Kick-off: folding GPS camera quadcopter

An outdoor brand wants a camera drone that hikers and travellers carry in a daypack, open by hand and fly within a minute. The brand sells it under its own name. We make it under contract, 50,000 a year.

What it has to do:
- Hover for 39 minutes (0.65 h) on one battery, drawing 58 W at 11.1 V nominal.
- Weigh at most 750 g ready to fly.
- Fold, with its propellers on, into the brand's pouch: 230 x 110 x 95 mm inside.
- Hold its place in a 10 m/s wind.
- Keep the picture steady and level in banks of up to 30°, from the horizon to straight down.
- Find its way home by satellite, hold still indoors, and see obstacles ahead.
- Work with the brand's existing hand controller (2.4 GHz control, 5 GHz video) out to 5 km in the open. Record on a microSD card.
- Have a battery that comes out without tools and charges overnight (8 h) from a USB-C phone charger. Its case must meet UL 94 V-0.

What it has to survive:
- 10 N sideways at the motor of an open arm, because people will grab it there.
- A 1 m drop onto turf, folded.
- Storage at 60 °C in a parked car. It flies dry, at 0 to 40 °C.

Users replace propellers themselves with a small key.

Factory cost is to stay under 95 dollars, battery included and controller excluded. Where a feature costs more than the user will notice, leave it out.

We have moulding, a toolroom, board assembly and final assembly in house. Our regular suppliers cover machining, sheet metal, composites, castings, powder metal, rubber, springs, extrusions, fasteners, motors and cells.

The designer's answer:

**Fitting the rotors into the pouch**

Hover time pulls towards large propellers and the pouch pulls towards small ones, so I start there. I budget 666 g, which is 6.53 N, or 1.63 N a rotor. The ideal hover power of a rotor is inversely proportional to its diameter, so I want the longest blade that folds.

If the arms fold along the body with each propeller turned in line with its arm, the blades set the folded length. An 86 mm arm on a pivot 74 mm from the middle puts the folded rotor 12 mm past the middle. With a 92 mm blade that gives 2 x (12 + 92) = 208 mm, inside the pouch's 230. Hinged blades would fold shorter, but they add pivots and balancing work that the cost target won't carry. I take one-piece propellers.

Open, the arms sweep 12° away from the middle, and the rotors stand 235 mm apart across and 184 mm apart lengthwise. The front and rear discs are 184 mm across, so in one plane they would touch. Folded, the front and rear arms also lie over the same stretch of the body's side. Both problems have one answer: two levels. The front arms sit 35.5 mm above the rear ones, and their taller cups put the front propellers 42 mm above the rear. When all is folded, the rear hub passes 0.9 mm under the folded front leg. That is tight, so the tolerances of both arms and the leg must be added up before release. The height is 83.5 mm, and the pouch leaves 11 mm to raise the front arms if need be.

The aircraft stands on two folding legs under the front motors and two pads under the rear of the belly. The legs are hollow and hold the antennas, which hang clear of the body in flight.

**Power, and a shortfall**

Momentum theory gives an induced speed of √(1.63 / (2 x 1.225 x 0.0269)) = 5.0 m/s, so 8.1 W a rotor at best. At a figure of merit near 0.68 that is 12 W at the shaft, and 0.017 N m at 6,650 rpm. A bought 1806 outrunner of 1,400 rpm/V is rated at 0.03 N m, with 0.05 at peak. At 10,000 rpm the thrust is 1.63 x (10,000 / 6,650)² = 3.7 N, so the four lift 2.3 times the weight. They then draw 4 x 4.8 = 19.2 A, and the electronics add 0.5 A. That leaves the 20 A connector almost nothing, so the total is held to 20 A, under a 30 A fuse.

At 1.4 A a motor the four take 62 W, and electronics bring it to about 68 W. Three 3,500 mAh pouch cells hold 38.9 Wh. With 90 % of it used, that is 31 minutes, not 39. More cells don't rescue it, because they must lift themselves: the sum settles near 61 Wh and 778 g, over the mass limit. I keep the three cells and report the miss. To reach 39 minutes at this weight they must hold 68 x 0.65 / 0.9 = 49 Wh, so 4,430 mAh each, if a supplier has such a cell in the same size that gives 20 A. The 58 W would take blades of 92 x 62 / 52 = 110 mm, too long for the pouch, so I ask the buyer whether 68 W will do.

**A hinge that spares the shells**

An arm must click open, stay open against the motor's 0.05 N m reaction, and pass its wires. A friction screw is cheap but works loose. I use a cam detent: a spring presses a keyed cam into V notches in a fixed plate. With 64 N at the crest, a mean radius of 3.1 mm, 35° flanks and greased friction of 0.1, it holds 64 x 3.1 x tan 41° = 0.17 N m. The arm starts to leave its stop at 50 N, so at 0.13 N m, still over twice the reaction. The notches lie 0.28 mm beyond the stops, so the cam keeps pressing the arm home.

A 50 N spring pushing on plastic shells in a hot car would make them creep. So a headed 3 mm pin and an E-clip close the force inside the hinge: spring, cam, plate, clip, pin and arm. The shells carry none of it. Full thrust gives 3.7 N x 86 mm = 0.32 N m, a couple of 20 N between the plate in the lower shell and the pin's head in the upper, about 16 mm apart. One M2 screw holds each plate, and the same insert serves all four arms.

The edges of the shoulder slots are the stops. 10 N at the motor puts at least 10 x 86 / 9 = 96 N on the open one, so the lower shell has a buttress behind it. Pushed the other way, the arm simply folds at about 2 N. The three phase wires lie round the spring cup when the arm is open and unwind as it folds.

The arms are hollow beams, 16.4 x 13 mm at the root, with screwed covers. Carbon tubes would be stiff and light, but each needs bonded ends. Glass-filled nylon forms beam, motor cup and hinge barrel in one moulding, which suits the cost.

**Keeping rotor shake out of the picture**

A third gimbal axis would steady heading, but the aircraft can do that by turning. Two axes save a motor, a bearing and a driver. Wind drag at 10 m/s is about 0.5 x 1.2 x 10² x 0.02 = 1.2 N, a tilt of 10°, so the camera needs at least that much upward travel. A wind from behind tips the nose up instead, and a travel of 90° down would then miss straight down by 10°. As the drag is a guess, the camera gets 20° up, 105° down and ±35° of roll. At 105° it clears the yoke's bar by 0.4 mm, and its leads twist 15° more in the hollow axle than at 90°. Lugs on the yoke stop the roll at 40°, before the leads pull tight. Both axes run through the camera, and a 2 mN m motor holds 20 g at 10 mm off balance. The pitch motor's 5.6 g, within 17 mm of the roll axis, takes at most 0.9 mN m of that; the pull of the leads has to be measured.

The gimbal hangs on four hollow silicone balls of 0.5 N/mm each. With about 32 g on them it floats at √(2,000 / 0.032) / 2π = 40 Hz. The rotors turn at 111 Hz, so about 15 % of their shake gets through.

**Body, battery and boards**

Two PC-ABS shells with 1.5 mm walls are joined by eight screws from below. The upper one contains the battery bay. The two halves of the battery's case, its button and its latches are of V-0 PC-ABS, and its light guide is of a clear V-0 PC. The halves are welded by ultrasound, with 3.3 mm over the cells for swelling. Two latches hook 0.85 mm under the bay's edges and travel 1.2 mm. Acetal would slide better, but it burns. The connector stands between the latches and the cells' centre, so the pack lifts out level.

The motor drivers lie under the bay and the flight board behind them, on rubber grommets. The compass is high in the tail, over 50 mm from the driver board. The GPS patch is under the hood, the rangefinder in the nose, and the flow camera in the belly. The 3 W radio has a finned aluminium sink in a window in the belly. The 3.3 V modules have five-way plugs and the 5 V ones four-way, so neither 3.3 V module can be plugged to 5 V.

At 50,000 a year nearly every plastic part is injection moulded, with draft and walls mostly of 1 to 1.5 mm. The cam plates are zinc die castings and the small keyed cams are metal injection moulded. The hinge pins are cold headed.

The arms are built complete and set into the lower shell, then the gimbal goes in as a unit. Leads are laid in the open belly before the driver board covers them and the motor wires are soldered. The GPS and compass leads have service loops, so the upper shell can be held clear while they are plugged. Propellers go on last, with one M1.6 screw each, and users change them the same way.

**Against the targets**

- Hover time: missed, 31 minutes for 39. Hover power: missed, 68 W for 58. Supply: met, 11.1 V.
- Mass: met, 666 g for 750.
- Pouch: met, 208 x 98 x 84 mm. Four arms and two legs open by hand; flying within a minute is to be tested.
- Wind: to be tested; 2.3 times the weight in thrust is there.
- Picture: roll is met, ±35°, and so are the horizon, up to 20° nose down, and straight down, up to 15° nose up, where a 10 m/s wind from behind takes about 10°. Steadiness is to be tested.
- Homing, indoor hold and obstacle sensing: the sensors are fitted; to be tested.
- Controller: the radio covers both bands, and there is a microSD slot. The 5 km range is to be tested.
- Battery: comes out by hand, met. Charging takes 3.5 Ah / 0.7 A = 5 h, or 6.3 h with 4.43 Ah cells, plus the taper: met with a phone charger that gives 2 A at 5 V, since the cells take up to 12.6 V x 0.7 A = 8.8 W, if the step-up converter is at least 88 % efficient, which its design must confirm. V-0 isn't shown yet: the case's two halves, button, light guide and latches are all of V-0 grades, but latch stems taper to just under 1 mm and some ribs to 0.8 mm, and each grade's UL listing must cover that. How well the PC-ABS latches slide is to be tested.
- 10 N at the motor: I estimate 46 MPa at the open stop against a yield of 55, a thin margin that shrinks at 40 °C, to be tested warm. If the stop yields, the buttress must be thicker.
- 1 m drop: stopped in 20 mm it is 50 g, or 97 N from the cells. To be tested, like storage at 60 °C and flight at 0 to 40 °C.
- Propeller change: met, one screw and a 1.5 mm key. The thread needs fresh locking compound, so each spare propeller comes with a coated screw.
- Cost: not costed; the parts list must be priced against the 95 dollars before release. One-piece propellers, two gimbal axes, moulded arms and a common hinge insert serve it.

The weak spot I accept is the blades' 0.8 mm trailing edge, the thinnest I count on our moulds filling, which costs efficiency. The 0.9 mm between folded parts stays open, and so do the motor wires, which flex at every fold. A broken wire could drop the aircraft on someone, so they have strands of 0.08 mm. Round the spring cup these stretch by 0.08 / (2 x 6.5) = 0.6 %, where the 0.25 mm strands of common wire would stretch by 1.9 %. They must still pass a folding test for the hinge's whole life, which I put at 5,000 folds, or three a day for four and a half years.

**Short flights and tired wires**

The model that follows doesn't have the 4,430 mAh cells yet. The cells and the hover power hold up its release until a supplier and the buyer settle them, and so do the motor wires until they pass their folding test. The tolerances of the folded parts and the cost must be added up before release too.

design.py (build123d, millimetres) builds the pieces and their assembly, and ends with product, the parts list, where each made piece names the folder of its shop programs. Its other words: bodies: what moves as one, the first standing still; joins: how the copies of a body hold; joints: a tree, each at 0 in the pose drawn; stops: copies that meet at the end of a range; followers: pushed along until they touch; springs: their two ends; cables: drawn only; order: each copy with the way it comes from, and how far; show: about six seconds of the product at work; limbs: a latch, tab or flap that bends as part of its piece; yearly: how many are made in a year; spec: the ratings, loads, sizes and flows of such a product; drives: what moves each axis; tools: tool points with their payload; balances: it walks, flies, swims or balances. Part 1 of 3:

FILE: design.py
"""Folding GPS camera quadcopter with a two-axis gimbal. The nose points to -y."""

import functools
import math

from build123d import *


ADD, CUT, KEEP = Mode.ADD, Mode.SUBTRACT, Mode.INTERSECT
SIDES = (1, -1)
ARMS = [(end, side) for end in ("front", "rear") for side in SIDES]
WALL, THIN, DRAFT = 1.5, 1.2, 1.0  # shells, smaller mouldings, degrees

# Body. A plan lists its right-hand corners (x, y, radius) from nose to tail.
SPLIT_FRONT, SPLIT_REAR = 53.5, 20  # heights of the seam between the shells
SPLIT_STEP = (-34, -26)  # where the seam steps down
BELLY_Z, CHIN_Z, BROW_Z, TAIL_BROW_Z = 8.5, 44, 70, 77
NOSE_Y, TAIL_Y, BULKHEAD_Y = -101, 77, -59.7
HOOD_PLAN = [(25.2, NOSE_Y, 9), (30, -38, 2.5)]
BACK_PLAN = [(23, -60), (23, 46, 60), (19.8, TAIL_Y, 7)]
BELLY_PLAN = [(22, BULKHEAD_Y, 2), (22, SPLIT_STEP[0]), (23, -24), *BACK_PLAN[1:]]
CHEEK_PLAN = [(17.5, -59), (19.6, -63), (21.3, -63), (21.5, -59)]
# The crown of the back: y, height, x of the crease, and the fall at the crease, at ROOF_X[0] and at ROOF_X[1]
ROOF = [(-106, 74.3, 14, 1.9, 5.6, 13), (-90, 76.9, 14.6, 1.8, 5.4, 13), (-73, 79, 15.6, 1.7, 5, 13), (-55, 80.6, 16.5, 1.6, 4.4, 12.5), (-35, 81.8, 16.7, 1.3, 3.9, 11.5),
        (-13, 82.4, 16.5, 1.1, 3.5, 9.5), (10, 82.6, 16.2, 1, 3.2, 8), (34, 82.5, 16, 0.9, 3, 7.5), (58, 81.9, 15.6, 0.9, 3, 7.5), (82, 80.6, 15, 0.9, 3, 7.5)]
ROOF_X = (22.3, 31)
SHOULDER_X, SHOULDER_BEVEL = 40.6, 2.2
# Shoulders from the side (y, z, radius), at their inner end and at the bevel
FRONT_CAP = ([(-91.5, SPLIT_FRONT), (-49.5, SPLIT_FRONT), (-49.8, 71), (-53, 75, 1.5), (-91, 68, 4.5)], [(-86.3, SPLIT_FRONT), (-52, SPLIT_FRONT), (-52.3, 64.8), (-55.3, 68.2, 1.5), (-86, 65.8, 4.5)])
FRONT_TRAY = ([(-46.5, SPLIT_FRONT), (-91.5, SPLIT_FRONT), (-91.3, 44.5, 2), (-46.8, 44.5, 3)], [(-47, SPLIT_FRONT), (-86.3, SPLIT_FRONT), (-86.1, 44.5, 2), (-47.3, 44.5, 3)])
REAR_CAP = ([(56, SPLIT_REAR), (87.5, SPLIT_REAR), (87.2, 31, 4), (56.3, 31)],) * 2
REAR_TRAY = ([(87.5, SPLIT_REAR), (56, SPLIT_REAR), (56.3, 9), (87.2, 9, 3.5)],) * 2
FRONT_SHOULDER_PLAN = [(21, -95), (SHOULDER_X, -95), (SHOULDER_X, -44), (21, -44)]
REAR_SHOULDER_PLAN = [(10, 60.5), (35, 60.5, 6), (SHOULDER_X, 65.5, 4), (SHOULDER_X, 90), (24.7, 90), (10, 73)]
EYEBROW_PLAN, EYEBROW_Z = [(14, 40), (22, 40), (27, 50, 3), (27.4, 72), (14, 72)], 34.5
TAIL_PANEL, TAIL_SEAM = (13.4, 26, 70.5, 5.5), (0.6, 0.3)  # width, foot, head and corner radius; width and depth of the groove round it
VENT_PITCH, VENT_W, VENT_TOP, VENTS = 3.6, 1.7, 17.5, 7
BEZEL_TOP, BEZEL_BACK, BEZEL_FRONT = 67.8, -92.5, -101.8
WINDOW = (42, 11.6, 2.5)  # width, height, corner radius
EYES = [(-3.2, 9.6), (5.4, 3.2)]  # x and diameter of the rangefinder's receiver and emitter
EYE_Z = (SPLIT_FRONT + BEZEL_TOP) / 2

# Fixings and room inside the body
BOSS_D, SMALL_BOSS_D = 4.6, 4
POSTS, POST_TOP, POST_D, POST_SPIGOT = [(14.8, -51), (16, 12)], 27.5, 5.6, 4.1  # the spigots locate the driver board
SHOULDER_SCREWS = [((24.2, -85.3), CHIN_Z, SPLIT_FRONT), ((25, 82.2), 9, SPLIT_REAR)]
HEAD_WELL, POST_WELL = 2.4, POST_TOP - 6
FEET, FOOT_PAD = (11.5, 43), 2
RADIO_SCREWS, RADIO_Z, CARD_Y = [(10.5, -44.8), (10.5, 3)], 17.2, -13
FLOW_Y, FLOW_SCREW_X, FLOW_Z = 12, 7, 14.5
FLIGHT_SCREWS, FLIGHT_Z, FLIGHT_T, GROMMET_RIM = [(14.5, 24), (14.5, 60)], 21, 1.2, 1.2
FLIGHT_PLAN = [(18.5, 20, 2), (18.5, 64, 2)]
DRIVER_PLAN, DRIVER_T = [(19.5, -54.5, 2), (19.5, 15.5, 2)], 1.6
GPS_SCREWS, GPS_Z = [(13.5, -83), (13.5, -66)], 66.8
COMPASS_Y, COMPASS_X, COMPASS_Z = 58, 7, 72
SINK, SINK_FINS = (32.5, 41, 6.3), (1.5, 1, 3.5, 10)  # width, length, height; base, fin, pitch, count
SINK_Y, SINK_GAP = (RADIO_SCREWS[0][1] + RADIO_SCREWS[1][1]) / 2, 0.5  # it hangs under the radio, with its fins in the open air of a window in the belly
RANGER_Y, RANGER_SCREW_X, RADIO_CAN, GROMMET_NECK, SLEEVE = -94, 17.5, (28, 38, 2.2), 3.6, (2.5, 1.9)
KEEL_X = 21
RIBS_Y, FLANK_PLAN = (-21, 3, 33, 53), [(21.6, 40), (22.9, 40), (22.9, 46), (21.4, 61.5), (20.05, 61.5), (21.6, 46)]  # the wall that goes on under each eyebrow
# Where the cables run and meet the boards
DRIVERS_Y, PHASE_X, PHASES_Y, LIGHT_SOCKET = {"front": -33.5, "rear": -11.7}, 11.3, (-8.4, -4.2, 0), (15.6, 8.4)
SENSOR_SOCKET_X, SENSOR_SOCKETS_Y = 14.5, (33.5, 42, 50.5)
FIVE_WAY_W = 7  # JST SH five-way socket of the 3.3 V modules; those on 5 V are four-way
GIMBAL_SOCKETS_Y, GIMBAL_INLET_Y = {"roll": -70.4, "pitch": -78.8, "camera": -74.6}, -68.5
PACK_WIRES_X, PACK_WIRES_Y, TAPS_Y, RADIO_PLUGS_Y = (7.6, 11.6), -50.8, -48, (-41.5, -1.5)
PHASE_D, LEAD_D, POWER_D, TAP_D, CORE_D = 1.3, 0.8, 2.1, 0.7, 0.5  # phase wires are 22 AWG, of 0.08 mm strands, and power wires 16 AWG, both in FEP
WIRE_PITCH, WRAP_R, PASSAGE_Y, OVER_DRIVER, UNDER_DRIVER, OVER_FLIGHT = 1.4, 6.5, -56.5, POST_TOP + 5.5, POST_TOP - 2, 28.7

# Battery
PACK_PLAN = [(12, -58.8, 30), (22.4, -56.2, 1.5), (22.4, 46.4, 1.5)]
PACK_GAP = 0.2
PACK_SEAT = SPLIT_FRONT + PACK_GAP
PACK_RIM, PACK_LEAD, PACK_END_PLAY = PACK_SEAT + 2, 25, 0.4  # the flange's edge slopes, to lead the pack into the bay
WELD_RIDGE = (0.6, 0.35)  # width and height of the energy director on the tub's flange, before it is melted
TUB_PLAN, BAY_Z = [(19.4, -53, 2), (19.4, 45, 2)], 38.5
BAY_PAD, BAY_PAD_Y, BAY_PAD_RECESS = (28, 10, 0.8), 38, 0.55  # foam behind the latches, which loads the hooks and presses the pack's nose down
BAY_PLAN = [(19.8, -53.4, 2), (19.8, -30), (21.1, -27), (21.1, 45.4, 1.5)]
LEDGE_Y = -40.8
CELL, CELL_Y, CELL_Z = (34, 90, 9), -2.5, BAY_Z + THIN + 3.9  # the stack has 3.3 of room to swell under the board
CELL_PAD, CELL_PAD_Y, CELL_STOP_X, CELL_STOP_TOP = (28, 22, 7), 28, 15.2, 68
PLUG_Y, PLUG_PITCH, BLADES = 4, 2.5, 6  # between the latches and the pack's centre of mass, so that it lifts out level
LATCH_Y, LATCH_W, LATCH_TOP, LATCH_OUT = 20.7, 13, 60, 24.1
LATCH_TRAVEL, LATCH_FOOT_X, LATCH_STEM, LATCH_BACK_X, HOOK_Z, HOOK_X, CATCH_Z = 1.2, 7, (18.6, 19.7), 21.3, 50.55, 20.9, 50.65
HOOK_RAMP = 4.5  # the lead-in lies at the latch's foot, so the stem is as thick as the hook and stiff under the finger
BUTTON_Y, BUTTON = -33, (12, 7.8, 2.2)
BUTTON_ROOT_Y, BUTTON_ARM_Z, BUTTON_ARM_T = -46.5, 78.6, 1.05
LAMPS_Y, LAMP = [-22.8 + 7.4 * k for k in range(4)], (3.3, 1.1)
PACK_BOARD_PLAN, PACK_BOARD_Z, PACK_BOARD_T = [(11, -57, 1), (16, -52, 1), (16, -39.5, 1), (20.7, -39.5, 1.5), (20.7, 12, 2)], 74.3, 1
PACK_SCREWS, GUIDE_Z, PAD_Z = [(18.8, -36), (18.8, 8)], 79.8, 76.2  # the screws lie beside the cells, which may swell
SWITCH_H, SWITCH_GAP, SWITCH_TRAVEL, PACK_BOARD_TOP = 2, 0.35, 0.13, PACK_BOARD_Z + PACK_BOARD_T  # tact switch 3.9 x 2.9 x 2
STEM_Z, BUTTON_FOOT_Z, GUIDE_FOOT_Z, PAPER_T = PACK_BOARD_TOP + SWITCH_H + SWITCH_GAP, PACK_BOARD_TOP + 0.9, PACK_BOARD_TOP + 1.6, 0.2
BUTTON_HINGE_Y, FINGER_Z = BUTTON_ROOT_Y + 2.5, PACK_SEAT + THIN + 0.5
LATCH_STOP, LATCH_AXIS_Z = (13, 15), BAY_Z + THIN + 1.6
PLUG_TOP, SOCKET_Z = BAY_Z + 1.5, BAY_Z - 4.5

# Arms. An arm lies along +x from its pivot, z = 0 is its underside, and it folds toward +y.
PIVOT_X, PIVOT_Y, ARM_LENGTH, SWEEP, FOLD = 33.5, 74, 86, 12, 100
ARM_Z = {"front": 49, "rear": 13.5}
ARM_H, BARREL_R, ARM_GAP = 13, 8, 0.3
BEAM = [(0, 8.2, 4.8, 13, 4, 8), (80, 6.6, 3.2, 11.4, 4, 7)]  # x, half width, half width of the top, height, and where the two bevels start
CUP_R, CUP = 11.7, {"front": (-3, 12), "rear": (-4, 5.5)}  # radius; foot and rim
MOTOR_SINK, MOTOR_PCD, CUP_BOSS_Y = 3.5, 12, 8.4
COVER_ROOT, COVER_SCREWS, COVER_WELL, LENS_BOSS_Z = 9.6, (24, 55), 1.5, -3
STRIP_X, STRIP = 43.5, (23, 3.4)  # the front light
LIGHT_BOARD, LIGHT_LEAD_X = (14, 6, 0.8), -4.4
LENS_SEAT, LENS_SCREW_Z = -2.6, CUP["rear"][0] - 1.2
WIRE_EXIT = (4.5, -1.2, 8.5)  # x, y and height of the opening in the barrel, through which the wires unwind as the arm folds
HINGE_WEBS, WEB_T = [((8.3, -7.8), (5, 0.5)), ((8.3, -7.8), (2.2, -4.2)), ((0, -7.8), (0, -4.4)), ((-7, -2.8), (-4.4, -1.8))], 1.7  # from the wall to the spring cup
STOP_PAD_X, STOP_PAD_Y, STOP_PAD_Z = (3.5, 6.3), (2, 14), (-3.8, 4)  # from the pivot: the buttress of the open stop
# Hinge insert, packed with PTFE grease
PIN_D, CAM_R, CAM_TOP, CAM_H, NOTCH_DEPTH, NOTCH_FLANK = 3, 4, 2.7, 1.7, 0.8, 35
JOURNAL_D, JOURNAL_PLAY, PIN_PLAY, PIN_HUB, SPRING_CUP_D = 8.2, 0.08, 0.06, (4.9, 3.5), 11.5  # the arm runs on the cam plate's boss below and on the pin above
KEY_R, KEY_W = CAM_R + 0.65, 2
NOTCH_LEAD = 0.28  # each notch lies this far beyond its stop, so the cam stays on the flank and presses the arm home
CAM_LIFT, BARREL_DECK = NOTCH_LEAD * math.tan(math.radians(NOTCH_FLANK)), 2.4
PLATE_Z, PLATE_R, EAR_X, EAR_TOP, SHIM_T = -1.7, 6, 11.5, 2.3, 0.5
CAM_Z, EAR_SEAT = CAM_TOP + 0.1, PLATE_Z - 1.1
PIN_END, PIN_HEAD, CLIP_GROOVE = -3.4, (6, 2.3), (2.3, 0.65)  # the groove takes DIN 6799 2.3
KEY_ANGLE = SWEEP - FOLD / 2
SPRING_OD, SPRING_WIRE, SPRING_FITTED = 7.4, 1.1, ARM_H - THIN - CAM_Z - CAM_H - CAM_LIFT
LATCH_SPRING_OD, LATCH_SPRING_WIRE, LATCH_SPRING_FITTED = 2.8, 0.35, LATCH_FOOT_X - THIN / 2
# Leg, about its pin
LEG_PIN = (ARM_LENGTH + 1.3, 2.4)  # x and z in the arm
LEG_IN, LEG_OUT, LEG_W, TONGUE_W, WASHER_GAP, WASHER_T = 3.8, 9, 13, 3.2, 0.55, 0.7
LEG_PIN_SEAT, LEG_PIN_HOLE = 1.98, 2.2  # in the ears and in the tongue
LEG_FOOT, LEG_TOP, LEG_STEP = -ARM_Z["front"] - LEG_PIN[1], CUP["front"][0] - LEG_PIN[1] - 0.03, -18
GUSSET, LEG_TAPER, LEG_KNEE = [(-2.8, -17.5), (LEG_IN, -31.5)], 5, LEG_STEP - 2  # the front edge tapers toward the foot
LEG_COVER_T, LEG_COVER_TOP, LEG_SLIT_END = 1, LEG_KNEE, -13.5
# Detent: two slits make springs of the leg's cheeks, and a barb on each snaps over the edge of a notch in the arm's cover. It holds 0.2 Nm
LEG_SLIT, BARB_X, BARB_Y, BARB, BARB_Z = (2.6, 3.6), (5.5, 7.3), 5.1, 0.55, THIN - LEG_PIN[1]

# Motor, from the underside of its base
BELL_R, BELL_Z, BELL_TOP, BALANCE_HOLE = 11.6, 3.8, 16.8, 270
SHAFT_D, SHAFT_TOP, DRIVE_PIN_R = 3, 22.5, 4.2
STATOR_R, STATOR_Z, TEETH, POLES, BEARINGS_Z = 9, (6, 12), 12, 14, (1.2, 10)
TOOTH_W, MAGNET_GAP, COIL_W, COIL_FLARE = 1.6, 1.2, 2.5, 9  # 0.2 mm electrical steel and N42SH magnets; the coils widen outward with their slots
# Propeller, from the bell's top: radius, leading edge (y, z), trailing edge (y, z), thickness
BLADE = [(4, -3.8, 6.5, 4.2, 1.9, 2.4), (8.5, -4.7, 6.5, 4.4, 1.9, 2.3), (13.5, -6.1, 6.5, 5.8, 1.6, 2.1), (18.5, -6.9, 6.6, 10.2, 1, 1.9), (24, -7.4, 6.7, 13.1, 0.3, 1.8),
         (31, -7.6, 6.7, 13.4, 0.1, 1.8), (40, -7.4, 6.7, 12.7, 0.9, 1.7), (51, -6.7, 6.7, 11.6, 2, 1.6), (62, -5.5, 6.6, 10.2, 3.2, 1.4),
         (73, -4.1, 6.5, 8.8, 4.3, 1.3), (83, -2.6, 6.4, 7.5, 5.2, 1.1), (92.5, -0.9, 6.3, 6.3, 5.8, 1)]
BLADE_CAMBER, BLADE_AZIMUTH = 0.05, 42  # the camber is a share of the chord
BLADE_EDGE = 0.8  # the trailing edge is the least wall that fills in glass-filled nylon
HUB_R, HUB_FOOT_R, HUB_RIM, HUB_TOP, HUB_SEAT = 7, 6.4, 7.2, 9.2, 7.6

# Gimbal
GIMBAL_Y, GIMBAL_Z = -87.5, 23
CAMERA_X, CAMERA, FACE, FACE_Y = -1.5, (22.2, 21, 5.5), (21.2, 18.4, 5.5), -11
LENS_X, LENS_D, LENS_WINDOW = 3.6, 7.6, (1.6, 11.7, 8.6)
DRUM_R, DRUMS = 9.5, {1: (10.1, 16.2, 19), -1: (-13.1, -17.4, -19.3)}  # inner face, rim, and outside of the cap
CAP_BUMP = (8, 1.7)
BAR_Y, ROLL_BACK_Y, PITCH_BACK_X, YOKE_H = (11.9, 14.5), -64.3, 17, 10
ROLL_LUG, ROLL_LUG_D, ROLL_LUG_L = (11.4, -3.3), 2.6, 5.5  # x and z of two lugs behind the yoke, which meet the hanger's column 5 degrees past the roll's range
GIMBAL_MOTOR_R, GIMBAL_BASE_T, GIMBAL_MOTOR_L, GIMBAL_SCREW_X = 8.2, 1.6, 5.4, 5
GIMBAL_SHAFT_D, GIMBAL_SHAFT_END, GIMBAL_FLAT = 4, 9.1, 1.5
AXLE_D, AXLE_BORE, AXLE_L, PITCH_BEARING, PITCH_BEARING_X = 6, 5, 6, (6, 10, 2.5), -14.1  # the bore passes the plugs of the camera's leads, 4.6 across their corners
PITCH_RACE = 8.2  # between the bearing's rings
AXLE_FLANGE, AXLE_PLAY, LINER_BORE = (7, 0.6), 0.01, 4.6
CAMERA_SCREWS, CAMERA_SCREW_SEAT, SENSOR_Y = [(-7.8, 5.2), (4.4, -6.3)], 5.2, 2.5
MOUNT_X, LIP = 17.4, (13, 49.4)
DAMPERS, DAMPER_H, DAMPER_D, DAMPER_NECK, MOUNT_SCREW = [(14.1, -85.5), (14.1, -66.8)], 5.6, 6.8, 4, (14.3, -73.6)
MOUNT_TAB_Z = CHIN_Z + 4.8
DAMPER_WALL, DAMPER_COLLAR, MOUNT_SLOT = 0.5, 5.4, 11.2  # hollow balls of 30 Shore A, 0.5 N/mm each: the gimbal floats at 40 Hz, the rotors turn at 110
HANGER_Z, HANGER_Y, ROLL_SCREW_Y = CHIN_Z + WALL + DAMPER_H, (ROLL_BACK_Y - GIMBAL_MOTOR_L + 0.1, ROLL_BACK_Y + 1.6), BAR_Y[0] + 1.3
GIMBAL_BOARD_PLAN, GIMBAL_BOARD_Z, GIMBAL_BOARD_T, GIMBAL_BOARD_SCREWS = [(15.5, -89, 2), (15.5, -63.5, 2), (3.5, -63.5, 1), (3.5, -67, 1)], 56.5, 1, (8, -76)  # the leads come up through its notch


# ---------------------------------------------------------------- sketches and features

def slope(degrees):
    return math.tan(math.radians(degrees))


def both(half):
    """A symmetric plan from its right-hand corners."""
    return [*half, *((-c[0], *c[1:]) for c in reversed(half))]


def paired(spots):
    return [(side * x, y) for x, y in spots for side in SIDES]


def rect(x0, x1, y0, y1, r=0):
    (x0, x1), (y0, y1) = sorted((x0, x1)), sorted((y0, y1))
    return [(x0, y0, r), (x1, y0, r), (x1, y1, r), (x0, y1, r)]


def outline(corners, inset=0.0):
    """A closed line through anticlockwise corners (x, y, radius), moved in by one inset, or by one for each side."""
    count = len(corners)
    insets = inset if isinstance(inset, list) else [inset] * count
    points = [Vector(*c[:2]) for c in corners]
    ways = [(points[(k + 1) % count] - points[k]).normalized() for k in range(count)]
    turns = []
    for k, corner in enumerate(corners):
        a, b = ways[k - 1], ways[k]
        sine = a.cross(b).Z
        tip = points[k] + (b * insets[k - 1] - a * insets[k]) / sine
        if len(corner) < 3 or not corner[2]:
            turns.append((tip,))
            continue
        r = max(corner[2] - math.copysign(1, sine) * min(insets[k - 1], insets[k]), 0.3)
        half = math.acos(a.dot(b)) / 2
        turns.append((tip - a * r * math.tan(half), tip + (b - a).normalized() * r * (1 / math.cos(half) - 1), tip + b * r * math.tan(half)))
    edges = []
    for here, there in zip(turns, turns[1:] + turns[:1]):
        edges += [Edge.make_three_point_arc(*here)] if len(here) == 3 else []
        edges.append(Edge.make_line(here[-1], there[0]))
    return Wire(edges)


def prism(plan, z0, z1, wall=0.0, draft=DRAFT, bevel=None, weights=None, datum=None, on=Plane.XY):
    """A plan drawn from z0 to z1 with draft. bevel: height and inset at z1, weighted for each side. With wall: the room inside it, open at z0."""
    way, datum = math.copysign(1, z1 - z0), z0 if datum is None else datum
    lean = lambda z: wall + (z - datum) * way * slope(draft)
    start, end = z0 - way * (wall > 0), z1 - way * wall
    levels = [(start, lean(start)), (end, lean(end))]
    if bevel:
        angles = [math.atan2(bevel[1] * w, bevel[0]) for w in weights or [1] * len(plan)]
        knee = z1 - way * (bevel[0] + wall * math.tan(max(angles) / 2))
        levels[1:] = [(knee, lean(knee)), (end, [lean(end) + (bevel[0] - wall) * math.tan(a) + wall / math.cos(a) - wall for a in angles])]
    return Solid.make_loft([on * Pos(0, 0, z) * outline(plan, inset) for z, inset in levels], ruled=True)


def peg(x, y, z0, z1, d, draft=DRAFT, on=Plane.XY):
    """A boss or cored hole of diameter d at z0, which narrows toward z1."""
    base = Plane(on.from_local_coords((x, y, z0)), x_dir=on.x_dir, z_dir=on.z_dir * math.copysign(1, z1 - z0))
    length = abs(z1 - z0)
    return Solid.make_cone(d / 2, d / 2 - length * slope(draft), length, base) if draft else Solid.make_cylinder(d / 2, length, base)


def pilot(x, y, z0, z1, screw, on=Plane.XY):
    """The cored hole for a tapping screw, with a lead-in at z0."""
    way = math.copysign(1, z1 - z0)
    return peg(x, y, z0, z1, 0.8 * screw, 0, on).fuse(peg(x, y, z0, z0 + 0.4 * way, screw + 0.2, 45, on))


def mirrored(*shapes):
    return [s for shape in shapes for s in (shape, shape.mirror(Plane.YZ))]


def d_section(d, flat):
    """A round shaft with one flat."""
    half = math.sqrt(d * d / 4 - flat * flat)
    return Face(Wire([Edge.make_three_point_arc((half, flat), (0, -d / 2), (-half, flat)), Edge.make_line((-half, flat), (half, flat))]))


def turned(profile):
    """Revolves a half section (radius, z) about z, in the piece being built."""
    revolve(Plane.XZ * Face(outline(profile)), Axis.Z)


FRONT = Plane.XZ  # x to the right, y up, z toward the nose


# ---------------------------------------------------------------- the skin

@functools.cache
def roof(wall=0.0):
    """All that lies under the crown of hood, battery and tail."""
    sections = []
    for y, top, crease, fall, fall_mid, fall_edge in ROOF:
        right = [(crease, top - fall - 1.05 * wall), (ROOF_X[0], top - fall_mid - 1.17 * wall), (ROOF_X[1], top - fall_edge - 1.45 * wall)]
        right, left = ([Vector(side * x, y, z) for x, z in right] for side in SIDES)
        feet = [Vector(side * ROOF_X[1], y, 0) for side in (-1, 1)]
        sections.append(Wire([Edge.make_three_point_arc(*right[::-1]), Edge.make_three_point_arc(right[0], (0, y, top - wall), left[0]), Edge.make_three_point_arc(*left),
                              Edge.make_line(left[2], feet[0]), Edge.make_line(*feet), Edge.make_line(feet[1], right[2])]))
    return Solid.make_loft(sections)


def under_seam():
    steps = [(-150, -20), (150, -20), (150, SPLIT_REAR), (SPLIT_STEP[1], SPLIT_REAR), (SPLIT_STEP[0], SPLIT_FRONT), (-150, SPLIT_FRONT)]
    return prism(steps, -90, 90, draft=0, on=Plane.YZ)


def shoulder(sides, plan, z1, wall, **bevel):
    """One half of a right-hand shoulder: its side view lofted outward into a bevel, inside its plan. The first side lies in the seam."""
    inner, outer = sides
    knee, seam = SHOULDER_X + 0.4 - SHOULDER_BEVEL - 0.41 * wall, inner[0][1]
    rows = [(plan[0][0] - 1, inner, wall), (knee, outer, wall), (knee + SHOULDER_BEVEL, outer, wall + SHOULDER_BEVEL)]
    flank = Solid.make_loft([Plane.YZ.offset(x) * outline(view, [-2] + [inset] * (len(view) - 1)) for x, view, inset in rows], ruled=True)
    return (flank & prism(plan, seam, z1, wall, **bevel)).solid()


@functools.cache
def upper_skin(wall=0.0):
    with BuildPart() as skin:
        add(prism(both(BACK_PLAN), SPLIT_REAR, TAIL_BROW_Z + 7, wall, bevel=(7, 14), weights=[0, 0, 1, 0, 0, 0]))
        if not wall:
            add(under_seam(), mode=CUT)
        add(prism(both(HOOD_PLAN), SPLIT_FRONT, BROW_Z + 14, wall, bevel=(14, 17.5), weights=[0.16, 0.3, 0.16, 1]))
        add(roof(wall), mode=KEEP)
        add(mirrored(shoulder(FRONT_CAP, FRONT_SHOULDER_PLAN, 80, wall)))
        add(mirrored(shoulder(REAR_CAP, REAR_SHOULDER_PLAN, 32, wall, bevel=(2.4, 2.4), weights=[1, 1, 0, 0, 1, 0])))
        add(mirrored(prism(EYEBROW_PLAN, SPLIT_REAR, EYEBROW_Z, wall, bevel=(4, 14), weights=[0, 0.1, 0.1, 1, 0])))
    return skin.part


@functools.cache
def lower_skin(wall=0.0):
    with BuildPart() as skin:
        add(prism(both(BELLY_PLAN), SPLIT_FRONT, BELLY_Z, wall, datum=SPLIT_REAR, bevel=(2.5, 2.5), weights=[1, 1, 1, 1, 0.4, 1, 1, 1, 1, 0.4]))
        if not wall:
            add(under_seam(), mode=KEEP)
            add(mirrored(prism(CHEEK_PLAN, CHIN_Z + 0.5, BELLY_Z + 2.6, draft=0.6, datum=SPLIT_REAR + 10)))
        add(prism(both(HOOD_PLAN), SPLIT_FRONT, CHIN_Z, wall, bevel=(2, 2), weights=[1, 1, 1, 0.2]))
        add(mirrored(shoulder(FRONT_TRAY, FRONT_SHOULDER_PLAN, 35, wall)))
        add(mirrored(shoulder(REAR_TRAY, REAR_SHOULDER_PLAN, 8, wall, bevel=(2.4, 2.4), weights=[1, 1, 0, 0, 1, 0])))
    return skin.part


def hinge_at(end, side=1):
    """The pivot of an arm, with x pointing outward."""
    return Pos(side * PIVOT_X, PIVOT_Y if end == "rear" else -PIVOT_Y, ARM_Z[end]) * Rot(0, 0, 90 - side * 90)


def hand(end, side):
    """1 if that arm folds anticlockwise, seen from above."""
    return side if end == "front" else -side


def arm_at(end, side=1):
    return hinge_at(end, side) * Rot(0, 0, -SWEEP * hand(end, side))


def beam_half(x):
    (x0, root, *_), (x1, tip, *_) = BEAM
    return root + (tip - root) * (x - x0) / (x1 - x0)


def arm_slots(z0, z1):
    """What the four arms sweep, from z0 to z1 above their undersides. The slots' edges are the stops."""
    reach, play = 48, 0.04
    opened = [Vector(x, -beam_half(x) - play) for x in (0, reach)]
    folded = [Vector(x, beam_half(x) + play).rotate(Axis.Z, FOLD) for x in (reach, 0)]
    slot = prism([(p.X, p.Y) for p in (*opened, Vector(reach, reach), *folded)], z0, z1, draft=0.6, datum=0 if z0 > z1 else z1)
    front = arm_at("front") * slot
    return mirrored(front, Pos(0, 0, ARM_Z["rear"] - ARM_Z["front"]) * front.mirror(Plane.XZ))


def bay(grow=0.0):
    """The room that the battery takes: its tub below the seat and its body above, open to both sides behind the hood."""
    mouth = [(x, y + math.copysign(PACK_END_PLAY - PACK_GAP, y), r) for x, y, r in PACK_PLAN]
    return [prism(both(BAY_PLAN), SPLIT_FRONT + 1, BAY_Z, -grow, 0.6, datum=SPLIT_FRONT), prism(both(mouth), 90, SPLIT_FRONT + PACK_GAP, -grow - PACK_GAP, 0.5, datum=SPLIT_FRONT)]


def bezel_notch():
    return prism(rect(-30, 30, NOSE_Y - 5, BEZEL_BACK + 0.1), SPLIT_FRONT - 1, BEZEL_TOP + 0.1, draft=0.6, datum=BEZEL_TOP)


def eyebrow_notches():
    return mirrored(prism(rect(23.3, 32, 36, 63), SPLIT_REAR - 1, ARM_Z["rear"] + ARM_H + ARM_GAP, draft=0.6, datum=ARM_Z["rear"] + ARM_H))


def hook_pockets():
    return mirrored(prism(rect(19.3, 21.3, LATCH_Y - LATCH_W / 2 - 0.4, LATCH_Y + LATCH_W / 2 + 0.4), BAY_Z - 2, CATCH_Z, draft=0.6))


def tail_panel(margin, z0, z1, draft=0.0):
    """The panel in the tail and a margin round it, from z0 to z1 behind the wall's face."""
    width, foot, head, radius = TAIL_PANEL
    tail = Plane((0, TAIL_Y, SPLIT_REAR), x_dir=(-1, 0, 0), z_dir=(0, 1, slope(DRAFT)))
    return prism(rect(-width / 2 - margin, width / 2 + margin, foot - SPLIT_REAR - margin, head - SPLIT_REAR + margin, radius + margin), z0, z1, draft=draft, datum=0, on=tail)


def sink_plan(margin=0.0):
    x, y = SINK[0] / 2 + SINK_GAP + margin, SINK[1] / 2 + SINK_GAP + margin
    return rect(-x, x, SINK_Y - y, SINK_Y + y, 0.8 + margin)


def lip_outline(play=0.0):
    """The gimbal mount's lip in the chin, seen from the front."""
    return outline([(-MOUNT_X, CHIN_Z - 2), (MOUNT_X, CHIN_Z - 2), (MOUNT_X - 0.1, CHIN_Z + 1), (LIP[0], LIP[1], 2), (-LIP[0], LIP[1], 2), (0.1 - MOUNT_X, CHIN_Z + 1)], -play)


def lower_openings():
    """Vents and screw wells, open to the underside of the lower shell."""
    slots = [VENT_PITCH * (k - (VENTS - 1) / 2) for k in range(VENTS)]
    vents = [prism(rect(x - VENT_W / 2, x + VENT_W / 2, y0, y1), BELLY_Z - 1, top, datum=top) for x in slots
             for y0, y1, top in ((TAIL_Y - 3.5, TAIL_Y + 2, VENT_TOP), (BULKHEAD_Y - 2, BULKHEAD_Y + 3.5, VENT_TOP + 4))]
    wells = [peg(x, y, BELLY_Z - 1, POST_WELL, 4.8) for x, y in paired(POSTS)]
    for spot, floor, _ in SHOULDER_SCREWS:
        wells += [peg(x, y, floor - 1, floor + HEAD_WELL, 4.3) for x, y in paired([spot])]
    wells += [hinge_at(end, side) * peg(-EAR_X, 0, -6, EAR_SEAT, 4.4) for end, side in ARMS]
    return vents + wells


def mount_opening():
    return [prism(rect(-MOUNT_X - 0.15, MOUNT_X + 0.15, NOSE_Y + 2, BULKHEAD_Y - 1.2), CHIN_Z - 1, CHIN_Z + WALL, datum=CHIN_Z + WALL), Solid.extrude(FRONT.offset(-NOSE_Y - 3) * Face(lip_outline(0.15)), (0, -5, 0))]


# ---------------------------------------------------------------- body

def make_upper_shell():
    floor = BAY_Z - WALL
    with BuildPart() as inside:  # bosses and ribs
        for end, side in ARMS:
            add(hinge_at(end, side) * peg(0, 0, ARM_H + 8, ARM_H + SHIM_T + 0.2, 9.2))
        for spot, _, seam in SHOULDER_SCREWS:
            add([peg(x, y, seam + 22, seam, BOSS_D + 0.6) for x, y in paired([spot])])
        add([peg(x, y, 82, GPS_Z + FLIGHT_T + GROMMET_RIM, SMALL_BOSS_D + 0.4) for x, y in paired(GPS_SCREWS)])
        add([peg(side * COMPASS_X, COMPASS_Y, 84, COMPASS_Z, SMALL_BOSS_D + 0.4) for side in SIDES])
        add([prism(rect(-25, 25, y - 0.5, y + 0.5), floor + 0.5, floor - 2.5, draft=0.6) for y in (RIBS_Y[0], RIBS_Y[2])])
        add(mirrored(prism(FLANK_PLAN, EYEBROW_Z, SPLIT_REAR, draft=0.6, datum=SPLIT_REAR)))
        add(upper_skin(WALL / 2), mode=KEEP)
    with BuildPart() as shell:
        add(upper_skin())
        add(upper_skin(WALL) - bay(WALL)[1], mode=CUT)
        # the bay's tub, and the ledge that ties it to the hood
        add([prism(rect(-21, 21, BAY_PLAN[0][1] - THIN, SPLIT_STEP[1] - 2, 3), SPLIT_FRONT, floor, draft=0.6), bay(WALL)[1] & slab(-25, 25, -65, LEDGE_Y, SPLIT_FRONT - WALL, SPLIT_FRONT)])
        add(prism(rect(-21.8, 21.8, SPLIT_STEP[0] - 1, BAY_PLAN[-1][1] + WALL), SPLIT_FRONT - 0.5, floor, draft=0.6) - under_seam())
        add(inside.part.solids())
        add([peg(x, y, floor + 0.5, POST_TOP + DRIVER_T, POST_D) for x, y in paired(POSTS)])
        add(bay(), mode=CUT)
        add(mirrored(prism(rect(LATCH_STEM[1] + 0.35, 21.6, LATCH_Y - LATCH_W / 2, LATCH_Y + LATCH_W / 2), CATCH_Z, SPLIT_FRONT)))  # catches of the latches
        add([*hook_pockets(), prism(rect(-10, 10, PLUG_Y - 3.8, PLUG_Y + 3.8, 1), BAY_Z + 1, floor - 1)], mode=CUT)
        add([*arm_slots(0, ARM_H + ARM_GAP), bezel_notch()], mode=CUT)
        add(eyebrow_notches(), mode=CUT)
        groove, depth = TAIL_SEAM
        add(tail_panel(groove / 2, 0.3, -depth, 20) - tail_panel(-groove / 2, -depth - 0.1, 0.4, 20), mode=CUT)
        add(prism(rect(-BAY_PAD[0] / 2 - 0.3, BAY_PAD[0] / 2 + 0.3, BAY_PAD_Y - BAY_PAD[1] / 2 - 0.3, BAY_PAD_Y + BAY_PAD[1] / 2 + 0.3, 1), BAY_Z + 0.1, BAY_Z - BAY_PAD_RECESS), mode=CUT)
        for end, side in ARMS:  # the seats of the hinge pins' heads, with a lead-in
            seat, d = ARM_H + SHIM_T, PIN_HEAD[0] + 0.05
            add([hinge_at(end, side) * hole for hole in (peg(0, 0, seat, ARM_H + 3, d, 0), peg(0, 0, seat, seat + 0.6, d + 1, 45))], mode=CUT)
        add([pilot(x, y, seam, seam + 8, 2) for spot, _, seam in SHOULDER_SCREWS for x, y in paired([spot])], mode=CUT)
        add([pilot(x, y, POST_TOP + DRIVER_T, floor, 2) for x, y in paired(POSTS)], mode=CUT)
        add([pilot(x, y, GPS_Z + FLIGHT_T + GROMMET_RIM, GPS_Z + 7.6, 1.7) for x, y in paired(GPS_SCREWS)], mode=CUT)
        add([pilot(side * COMPASS_X, COMPASS_Y, COMPASS_Z, COMPASS_Z + 7, 1.7) for side in SIDES], mode=CUT)
    return shell.part


def card_slot():  # for a microSD card
    return prism(rect(-25, -20, CARD_Y - 6, CARD_Y + 6), SPLIT_REAR + 1, RADIO_Z + 1.2)


def foot_hollows():
    return [peg(x, y, BELLY_Z + WALL + 0.1, FOOT_PAD + WALL, 8.4, 8) for x, y in paired([FEET])]


def stop_pads():
    """A buttress inside each shoulder: it runs from the hinge's seat under the arm, and rises behind the open stop."""
    with BuildPart() as pads:
        add([hinge_at(end, side) * prism(rect(*STOP_PAD_X, *(-hand(end, side) * y for y in STOP_PAD_Y)), *STOP_PAD_Z) for end, side in ARMS])
        add(lower_skin(WALL / 2), mode=KEEP)
        add(arm_slots(ARM_H, -ARM_GAP), mode=CUT)
    return pads.part.solids()


def make_lower_shell():
    floor = BELLY_Z + WALL / 2
    with BuildPart() as ribs:
        add([prism(rect(-25, 25, y - 0.5, y + 0.5), BELLY_Z, BELLY_Z + 4, draft=0.6) for y in RIBS_Y])
        add(mirrored(*(prism(rect(20.1, 25, y - 0.55, y + 0.55), BELLY_Z + 1, SPLIT_REAR - 0.5, draft=0.6) for y in RIBS_Y[:3])))
        add(mirrored(*(prism(rect(x + 2.6, 25, y - 0.55, y + 0.55), BELLY_Z + 1, SPLIT_REAR - 0.5, draft=0.6) for x, y in POSTS)))
        add(lower_skin(WALL / 2), mode=KEEP)
    with BuildPart() as shell:
        add(lower_skin())
        add([peg(x, y, floor, FOOT_PAD, 10.8, 8) for x, y in paired([FEET])])
        add(lower_skin(WALL), mode=CUT)
        add([*foot_hollows(), *arm_slots(ARM_H, -ARM_GAP)], mode=CUT)
        add(mount_opening(), mode=CUT)
        add([*ribs.part.solids(), *stop_pads(), prism(sink_plan(THIN), floor, BELLY_Z + 4.2)])
        add(mirrored(*(prism(rect(20.1, BACK_PLAN[0][0] - WALL - 0.15, y - 0.55, y + 0.55), SPLIT_REAR - 1, SPLIT_REAR + 2, draft=2) for y in RIBS_Y[:3])))  # tongues that guide the upper shell
        for x, y in paired(POSTS):
            add([peg(x, y, floor, POST_WELL + WALL, 7.2), peg(x, y, POST_WELL, POST_TOP, POST_D), peg(x, y, POST_TOP, POST_TOP + 1, POST_SPIGOT), peg(x, y, POST_TOP + 1, POST_TOP + 1.4, POST_SPIGOT - 0.04, 25)])
        for spot, bottom, seam in SHOULDER_SCREWS:
            add([boss for x, y in paired([spot]) for boss in (peg(x, y, bottom + WALL / 2, bottom + HEAD_WELL + WALL, 6.4), peg(x, y, bottom + HEAD_WELL, seam, BOSS_D + 0.2))])
        for end, side in ARMS:
            add([hinge_at(end, side) * seat for seat in (peg(0, 0, -3.8, PLATE_Z + 1, 2 * PLATE_R + 2.2), peg(-EAR_X, 0, -3.8, PLATE_Z, 6.6))])
        add([hinge_at(end, side) * cut for end, side in ARMS for cut in (peg(0, 0, 0, PLATE_Z, 2 * PLATE_R + 0.15), prism(rect(-8, 0, -2.8, 2.8), 0, PLATE_Z), peg(0, 0, 0, PIN_END - 0.1, 9.6), peg(-EAR_X, 0, 0, -4, 2.2, 0))], mode=CUT)
        x, y = MOUNT_SCREW
        add(mirrored(prism(rect(MOUNT_X + 0.2, MOUNT_X + 2, y - 2.3, y + 2.3), CHIN_Z + 1, MOUNT_TAB_Z + WALL), prism(rect(x - 2.3, MOUNT_X + 1, y - 2.3, y + 2.3, 1), MOUNT_TAB_Z, MOUNT_TAB_Z + WALL, datum=CHIN_Z + 1)))
        stands = [(RADIO_SCREWS, RADIO_Z), ([(FLOW_SCREW_X, FLOW_Y)], FLOW_Z), (FLIGHT_SCREWS, FLIGHT_Z - GROMMET_RIM)]
        add([peg(x, y, floor, top, SMALL_BOSS_D + 0.2) for spots, top in stands for x, y in paired(spots)])
        add([pilot(x, y, top, max(top - 7, BELLY_Z + 1), 1.7) for spots, top in stands for x, y in paired(spots)], mode=CUT)
        add([peg(x, y, MOUNT_TAB_Z + WALL, MOUNT_TAB_Z, 1.9, 0) for x, y in paired([MOUNT_SCREW])], mode=CUT)
        add(lower_openings(), mode=CUT)
        add([peg(x, y, POST_TOP + DRIVER_T, POST_WELL - 1, 2.35, 0.6) for x, y in paired(POSTS)], mode=CUT)
        add([peg(x, y, seam, bottom + 1, 2.5) for spot, bottom, seam in SHOULDER_SCREWS for x, y in paired([spot])], mode=CUT)
        add([peg(0, FLOW_Y, BELLY_Z + 2, BELLY_Z - 1, 7.4), card_slot(), prism(sink_plan(), BELLY_Z + 5, BELLY_Z - 1, datum=BELLY_Z)], mode=CUT)
    return shell.part


def bezel_skin(wall=0.0):
    return prism(rect(-24.6, 24.6, SPLIT_FRONT, BEZEL_TOP, 2.5), -BEZEL_BACK, -BEZEL_FRONT - (1.1 if wall else 0), wall, 0.6, (2.8, 2.2), [0.07, 1, 0.07, 1], on=FRONT)


def make_bezel():
    face = -BEZEL_FRONT
    width, height, radius = WINDOW
    with BuildPart() as bezel:
        add(bezel_skin())
        add(bezel_skin(THIN), mode=CUT)
        add(prism(rect(-width / 2 - 0.1, width / 2 + 0.1, EYE_Z - height / 2 - 0.1, EYE_Z + height / 2 + 0.1, radius), face + 1, face - THIN, draft=0, on=FRONT), mode=CUT)
        add(prism(rect(-13.5, 13.5, EYE_Z - 5, EYE_Z + 5, 1), face - 3, face, draft=0, on=FRONT), mode=CUT)
        add([peg(side * RANGER_SCREW_X, EYE_Z, face - 1.5, -RANGER_Y, SMALL_BOSS_D + 0.1, on=FRONT) for side in SIDES])
        add([pilot(side * RANGER_SCREW_X, EYE_Z, -RANGER_Y, face - 2.4, 1.7, FRONT) for side in SIDES], mode=CUT)
        # two keels locate it in the corners of the lower shell's nose
        keels = mirrored(prism(rect(KEEL_X - 0.6, KEEL_X + 0.6, SPLIT_FRONT - 1.6, SPLIT_FRONT + 0.6, 0.4), -BEZEL_BACK, face, draft=0.6, on=FRONT))
        add([keel & prism(both(HOOD_PLAN), SPLIT_FRONT + 1, CHIN_Z, WALL + 0.15, 0) for keel in keels])
    return bezel.part


def make_nose_window():
    with BuildPart() as window:
        with BuildSketch():
            RectangleRounded(*WINDOW)
            for x, d in EYES:
                with Locations((x, 0)):
                    Circle(d / 2, mode=CUT)
        extrude(amount=THIN)
    return window.part


def make_heat_sink():
    (width, length, height), (base, fin, pitch, count) = SINK, SINK_FINS
    with BuildPart() as sink:
        with BuildSketch(FRONT):
            Rectangle(width, base, align=(Align.CENTER, Align.MIN))
            with GridLocations(pitch, 0, count, 1):
                Rectangle(fin, height, align=(Align.CENTER, Align.MIN))
        extrude(amount=length / 2, both=True)
    return sink.part


def board(plan, thickness, holes, d):
    with BuildPart() as bare:
        with BuildSketch():
            add(Face(outline(plan)))
            if holes:
                with Locations(*holes):
                    Circle(d / 2, mode=CUT)
        extrude(amount=thickness)
    return bare.part


def make_driver_board():
    return board(both(DRIVER_PLAN), DRIVER_T, paired(POSTS), POST_SPIGOT + 0.1)


def make_flight_board():
    return board(both(FLIGHT_PLAN), FLIGHT_T, paired(FLIGHT_SCREWS), GROMMET_NECK)


def make_gimbal_board():
    return board(both(GIMBAL_BOARD_PLAN), GIMBAL_BOARD_T, paired([GIMBAL_BOARD_SCREWS]), 2)


def make_pack_board():
    return board(both(PACK_BOARD_PLAN), PACK_BOARD_T, paired(PACK_SCREWS), 1.6)


def make_light_board():
    length, width, thickness = LIGHT_BOARD
    return board(rect(-length / 2, length / 2, -width / 2, width / 2, 1), thickness, [], 0)


# ---------------------------------------------------------------- battery

def pack_skin(wall=0.0):
    return (prism(both(PACK_PLAN), PACK_RIM, 88, wall, 0.5, datum=PACK_SEAT) & roof(wall)).solid()


def latch_notches(foot, head):
    return mirrored(prism(rect(CELL[0] / 2 + 0.05, 26, LATCH_Y - LATCH_W / 2 - 0.2, LATCH_Y + LATCH_W / 2 + 0.2), foot, head, draft=0.6, datum=head))


def charge_port():  # takes the overmould of a USB-C plug
    return prism(rect(-6.3, 6.3, PACK_BOARD_Z - 4.9, PACK_BOARD_Z + 1.6, 2.5), 62, 56.6, on=FRONT, datum=56.6)

def make_pack_top():
    width, length, radius = BUTTON
    fingers_y = [LATCH_Y + k * LATCH_W / 3 for k in (-1, 0, 1)]
    with BuildPart() as inside:
        add([peg(x, y, 84, PACK_BOARD_TOP, 3.5) for x, y in paired(PACK_SCREWS)])
        add(mirrored(*(prism(rect(x, 23, y - 0.5, y + 0.5), 84, PACK_BOARD_TOP + 0.3, draft=0.6) for x, y in PACK_SCREWS)))
        add(mirrored(*(prism(rect(CELL[0] / 2 + 0.3, 23, y - 0.7, y + 0.7), 84, LATCH_TOP + 0.5, draft=0.55) for y in fingers_y)))
        add([prism(rect(-14, 14, y - 0.62, y + 0.62), 84, PAD_Z, draft=0.6) for y in (CELL_PAD_Y - 8, CELL_PAD_Y, CELL_PAD_Y + 8)])
        add([prism(rect(-2.5, 2.5, y - 1, y + 1), 84, GUIDE_Z) for y in (LAMPS_Y[0] - 2.5, LAMPS_Y[-1] + 2.5)])
        add(peg(0, BUTTON_ROOT_Y, 84, BUTTON_ARM_Z, 3.8))
        add(pack_skin(THIN / 2), mode=KEEP)
    with BuildPart() as top:
        add(pack_skin())
        add(pack_skin(THIN), mode=CUT)
        add(inside.part.solids())
        add(peg(0, BUTTON_ROOT_Y, BUTTON_ARM_Z, BUTTON_ARM_Z - 1.2, 1.8, 0))
        add([pilot(x, y, PACK_BOARD_TOP, PACK_BOARD_TOP + 3.4, 1.4) for x, y in paired(PACK_SCREWS)], mode=CUT)
        add(prism(rect(-width / 2 - 0.2, width / 2 + 0.2, BUTTON_Y - length / 2 - 0.2, BUTTON_Y + length / 2 + 0.2, radius + 0.2), 79, 84, draft=0), mode=CUT)
        add([prism(rect(-LAMP[0] / 2 - 0.1, LAMP[0] / 2 + 0.1, y - LAMP[1] / 2 - 0.1, y + LAMP[1] / 2 + 0.1, 0.5), 80, 84, draft=0) for y in LAMPS_Y], mode=CUT)
        add([*latch_notches(PACK_SEAT, LATCH_TOP + 0.2), charge_port()], mode=CUT)
        # fingers that stop each latch short of the cells, and hold it down
        add(mirrored(*(prism(rect(CELL[0] / 2 + 0.5, LATCH_BACK_X - LATCH_TRAVEL, y - 0.53, y + 0.53), LATCH_TOP + 0.6, FINGER_Z, draft=0.55) for y in fingers_y)))
    return top.part


def make_pack_tub():
    floor, flank, tabs, heel = BAY_Z + THIN, CELL[0] / 2 + 0.1, CELL_Y - CELL[1] / 2 - 0.15, CELL_Y + CELL[1] / 2 + 0.15
    guides, ribs = [LATCH_Y + side * (LATCH_W / 2 + 0.85) for side in SIDES], (-42, -30, -18, -6)
    with BuildPart() as tub:
        add([prism(both(TUB_PLAN), PACK_SEAT, BAY_Z, draft=0.6, bevel=(2, 0.9)), prism(both(PACK_PLAN), PACK_RIM, PACK_SEAT, draft=PACK_LEAD)])
        add(prism(both(PACK_PLAN), PACK_RIM, PACK_RIM + THIN + 1.4, THIN + 0.1, datum=PACK_RIM - 0.4) - slab(-30, 30, -70, 70, PACK_SEAT - 1, PACK_RIM - 0.2))  # the lip that locates the top
        add(prism(both(PACK_PLAN), PACK_RIM + 3, PACK_SEAT + THIN - 2.3, 2.3, datum=PACK_RIM), mode=CUT)
        add(prism(both(TUB_PLAN), PACK_SEAT + 4, BAY_Z, THIN, 0.6, (2, 0.9), datum=PACK_SEAT), mode=CUT)
        add(latch_notches(PACK_RIM + 4, floor), mode=CUT)
        add([prism(rect(-18.5, 18.5, y - 0.65, y + 0.65), floor - 0.1, CELL_Z, draft=0.6) for y in (*ribs, *guides, 38)])
        add([prism(rect(x - d / 2 - 0.25, x + d / 2 + 0.25, ribs[0] - 1, ribs[-1] + 1), CELL_Z + 1, floor + 1, datum=floor + 1) for x, d in ((-PACK_WIRES_X[0], POWER_D), (0, 1), (PACK_WIRES_X[0], POWER_D))], mode=CUT)
        add(prism(rect(-THIN / 2, THIN / 2, *guides), floor - 0.3, CELL_Z, draft=0))
        # ribs that locate the cells clear of the latches, and stop them at both ends in a crash
        add(mirrored(*(prism(rect(flank, 18.8, y - 0.6, y + 0.6), floor + 1, PACK_SEAT + 0.6, draft=0.55, bevel=(1.5, 0.6), weights=[0, 0, 0, 1]) for y in (ribs[1], *guides))))
        x, wall = CELL_STOP_X, TUB_PLAN[0][1] + 0.6
        add(mirrored(prism(rect(x - 0.75, x + 0.75, heel, TUB_PLAN[1][1] - 0.6), floor + 1, PACK_SEAT + 0.6, draft=0.55, bevel=(1.5, 0.6), weights=[1, 0, 0, 0])))
        add(mirrored(prism([(x - 0.75, wall), (x + 0.75, wall), (x + 0.75, tabs - 1.5), (flank - 0.3, tabs - 1.5), (flank - 0.3, tabs), (x - 2.2, tabs), (x - 2.2, tabs - 1.5), (x - 0.75, tabs - 1.5)], floor - 0.1, CELL_STOP_TOP, draft=0.55)))
        add(mirrored(prism(rect(x - 0.65, x + 0.65, wall - 2.6, wall + 1), PACK_SEAT + 0.6, CELL_STOP_TOP - 1, draft=0.55)))
        add(mirrored(prism(rect(LATCH_STOP[0] - LATCH_TRAVEL, LATCH_STOP[1], LATCH_Y - LATCH_W / 2 - 0.15, LATCH_Y + LATCH_W / 2 + 0.15), floor + 0.01, BAY_Z - 1, draft=0)), mode=CUT)
        add(weld_ridge().solids())
        add([prism(rect(-9.6, 9.6, PLUG_Y - 3.3, PLUG_Y + 3.3, 0.5), floor + 1, BAY_Z - 1, draft=0), prism(rect(-10, 10, PLUG_Y - 3.7, PLUG_Y + 3.7, 0.9), floor + 0.1, floor - 0.5, draft=40, datum=floor)], mode=CUT)
    return tub.part


def weld_ridge():
    """The energy director on the tub's flange, as moulded: it melts into the top's rim when the two are welded."""
    width, height = WELD_RIDGE
    outer, inner = (Solid.make_loft([Pos(0, 0, PACK_RIM + z) * outline(both(PACK_PLAN), THIN / 2 - side * half) for z, half in ((0, width / 2), (height, 0.05))], ruled=True) for side in SIDES)
    return outer - inner - latch_notches(PACK_RIM + 4, BAY_Z + THIN)


def make_latch():
    (back, front), sole, foot, seat, face = LATCH_STEM, BAY_Z + THIN + 0.04, CELL_Z - 0.7, PACK_SEAT + 0.3, LATCH_OUT - 0.6
    grip = [(face, LATCH_TOP - 4.2), (LATCH_OUT, LATCH_TOP - 3.7), (LATCH_OUT, LATCH_TOP - 2.2), (face, LATCH_TOP - 1.7)]
    profile = [(LATCH_FOOT_X, sole), (LATCH_STOP[0], sole), (LATCH_STOP[0], sole - 1.1), (LATCH_STOP[1], sole - 1.1), (LATCH_STOP[1], sole), (front - 0.9, sole), (HOOK_X, sole + HOOK_RAMP),
               (HOOK_X, HOOK_Z), (front, HOOK_Z), (front, seat), (face, seat, 0.6), *grip, (face, LATCH_TOP, 0.6), (LATCH_BACK_X, LATCH_TOP), (LATCH_BACK_X, seat + THIN),
               (back, seat + THIN), (back, foot), (LATCH_FOOT_X, foot)]
    with BuildPart() as latch:
        add([prism(profile, 0, side * LATCH_W / 2, draft=0.55, on=FRONT) for side in SIDES])
        add(peg(0, LATCH_AXIS_Z, LATCH_FOOT_X + 0.5, LATCH_FOOT_X - 2, 1.8, 3, Plane.YZ))  # the spring's peg
    return latch.part


def make_button():
    width, length, radius = BUTTON
    plan, under = rect(-width / 2, width / 2, BUTTON_Y - length / 2, BUTTON_Y + length / 2, radius), BUTTON_ARM_Z - BUTTON_ARM_T
    with BuildPart() as button:
        add(prism(plan, under, 84))
        add(roof(), mode=KEEP)
        add(prism(plan, under, 81.6, 1.1), mode=CUT)
        add(peg(0, BUTTON_Y, 81, STEM_Z, 2.2))  # stem, feet that land on the board under a hard push, spring arm and eye
        add([peg(side * 3.2, BUTTON_Y + length / 2 - 0.6, under + 0.2, BUTTON_FOOT_Z, 1) for side in SIDES])
        with BuildSketch(Plane.XY.offset(under)):
            add(Face(outline(rect(-1.5, 1.5, BUTTON_ROOT_Y, BUTTON_Y - length / 2 + 0.5))))
            with Locations((0, BUTTON_ROOT_Y)):
                Circle(2.2)
                Circle(0.95, mode=CUT)
        extrude(amount=BUTTON_ARM_T)
    return button.part


def make_light_guide():
    with BuildPart() as guide:
        add(prism(rect(-2.5, 2.5, LAMPS_Y[0] - 3.5, LAMPS_Y[-1] + 3.5, 1), GUIDE_Z, GUIDE_Z - THIN))
        for y in LAMPS_Y:
            add([prism(rect(-LAMP[0] / 2, LAMP[0] / 2, y - LAMP[1] / 2, y + LAMP[1] / 2, 0.45), GUIDE_Z, 84, draft=0), peg(0, y, GUIDE_Z - THIN, GUIDE_FOOT_Z, 2)])
        add(roof(), mode=KEEP)
    return guide.part


# ---------------------------------------------------------------- arms

def beam(wall=0.0):
    """The arm's faceted beam; with wall, the channel inside it."""
    rows = []
    for x, half, top, height, low_bevel, high_bevel in BEAM:
        section = [(-half, 0), (half, 0), (half - high_bevel * slope(DRAFT), high_bevel), (top, height), (-top, height), (low_bevel * slope(DRAFT) - half, low_bevel)]
        rows.append(Plane.YZ.offset(x + (wall if not x else 0)) * outline(section, [-wall] + [wall] * 5))
    return Solid.make_loft(rows, ruled=True)


def hinge_webs():
    """They carry the push of the open stop into the spring cup. The wires pass on the other side."""
    webs = []
    for wall, cup in HINGE_WEBS:
        way = Vector(cup) - Vector(wall)
        webs.append(prism(rect(0, way.length, -WEB_T / 2, WEB_T / 2), ARM_H, 0.1, draft=0.55, on=Plane(Vector(wall), x_dir=way, z_dir=(0, 0, 1))))
    return webs[0] + webs[1:]


def arm(end):
    foot, rim = CUP[end]
    floor, ceiling = rim - MOTOR_SINK, ARM_H - THIN
    under = floor - THIN
    with BuildPart() as ribs:
        add([peg(x, 0, ARM_H, COVER_WELL + THIN, SMALL_BOSS_D + 0.1) for x in COVER_SCREWS])
        add(prism(rect(*COVER_SCREWS, -0.5, 0.5), ARM_H, 8, draft=0.6))
        add(hinge_webs())
        if rim < BEAM[-1][3]:
            add(peg(ARM_LENGTH, 0, ARM_H, rim - THIN, 2 * (BELL_R + 0.6 + THIN)))
        add(beam(THIN / 2) + peg(0, 0, 0, ceiling, 2 * BARREL_R - THIN, 0), mode=KEEP)
    with BuildPart() as link:
        add([beam(), peg(0, 0, 0, ARM_H - 0.1, 2 * BARREL_R)])
        if end == "front":  # the bevel stops short of the cup
            add(prism(rect(ARM_LENGTH - 13.6, ARM_LENGTH - 6, -beam_half(ARM_LENGTH - 13.6) - 0.1, -2), 0, 11, bevel=(2, 1.5), weights=[1, 0, 0, 1]))
        add([beam(THIN), peg(0, 0, -1, ceiling, 2 * (BARREL_R - THIN) + 0.2), wire_exit()], mode=CUT)
        add(ribs.part.solids())
        # the hinge's deck, the spring cup with its journal and keyways, and the pin's hub
        add(peg(0, 0, ceiling + 0.3, ARM_H - BARREL_DECK, 2 * BARREL_R - THIN))
        add([peg(0, 0, ceiling + 0.3, 0, SPRING_CUP_D, 0.6), peg(0, 0, ceiling + 0.3, ARM_H, 2 * CAM_R + 2.7, 0)])
        add([peg(0, 0, 0, CAM_TOP, JOURNAL_D, 0), peg(0, 0, CAM_TOP, ceiling, JOURNAL_D, 0.6), peg(0, 0, 0, 0.4, JOURNAL_D + 0.35, 30)], mode=CUT)
        keyway_top = CAM_Z + CAM_H + 1.5
        add(Rot(0, 0, KEY_ANGLE) * prism(rect(-KEY_R - 0.08, KEY_R + 0.08, -KEY_W / 2 - 0.05, KEY_W / 2 + 0.05), -1, keyway_top, draft=0.6, datum=keyway_top), mode=CUT)
        add(peg(0, 0, ceiling + 0.3, ceiling - PIN_HUB[1], PIN_HUB[0], 0.6))
        add([peg(0, 0, 0, ARM_H + 1, PIN_D + PIN_PLAY, 0), peg(0, 0, ARM_H, ARM_H - 0.4, PIN_D + 0.5, 35)], mode=CUT)
        # the motor's cup
        add([peg(ARM_LENGTH, 0, 0, rim, 2 * CUP_R), peg(ARM_LENGTH, 0, 0, foot, 2 * CUP_R)])
        add([peg(ARM_LENGTH, 0, foot, under, 2 * (CUP_R - THIN)), peg(ARM_LENGTH, 0, rim, floor, 20.3), peg(ARM_LENGTH, 0, ARM_H + 1, rim, 2 * (BELL_R + 0.65))], mode=CUT)
        boss_end = THIN if end == "front" else LENS_BOSS_Z
        add([prism(rect(ARM_LENGTH - 2, ARM_LENGTH + 2, side * (CUP_BOSS_Y - 2), side * (CUP_R - 0.7), 1), under + 0.3, boss_end, draft=0.6) for side in SIDES])
        add([pilot(ARM_LENGTH, side * CUP_BOSS_Y, boss_end, floor - 0.7, 1.7) for side in SIDES] + [pilot(x, 0, COVER_WELL + THIN, 9.5, 1.7) for x in COVER_SCREWS], mode=CUT)
        add(wire_window(end), mode=CUT)
        with BuildSketch(Plane((ARM_LENGTH, 0, under))):
            Circle(3.4)
            with PolarLocations(MOTOR_PCD / 2, 4, 45):
                Circle(1.1)
        extrude(amount=THIN, mode=CUT)
        if end == "front":
            add(front_notches(), mode=CUT)
    return link.part
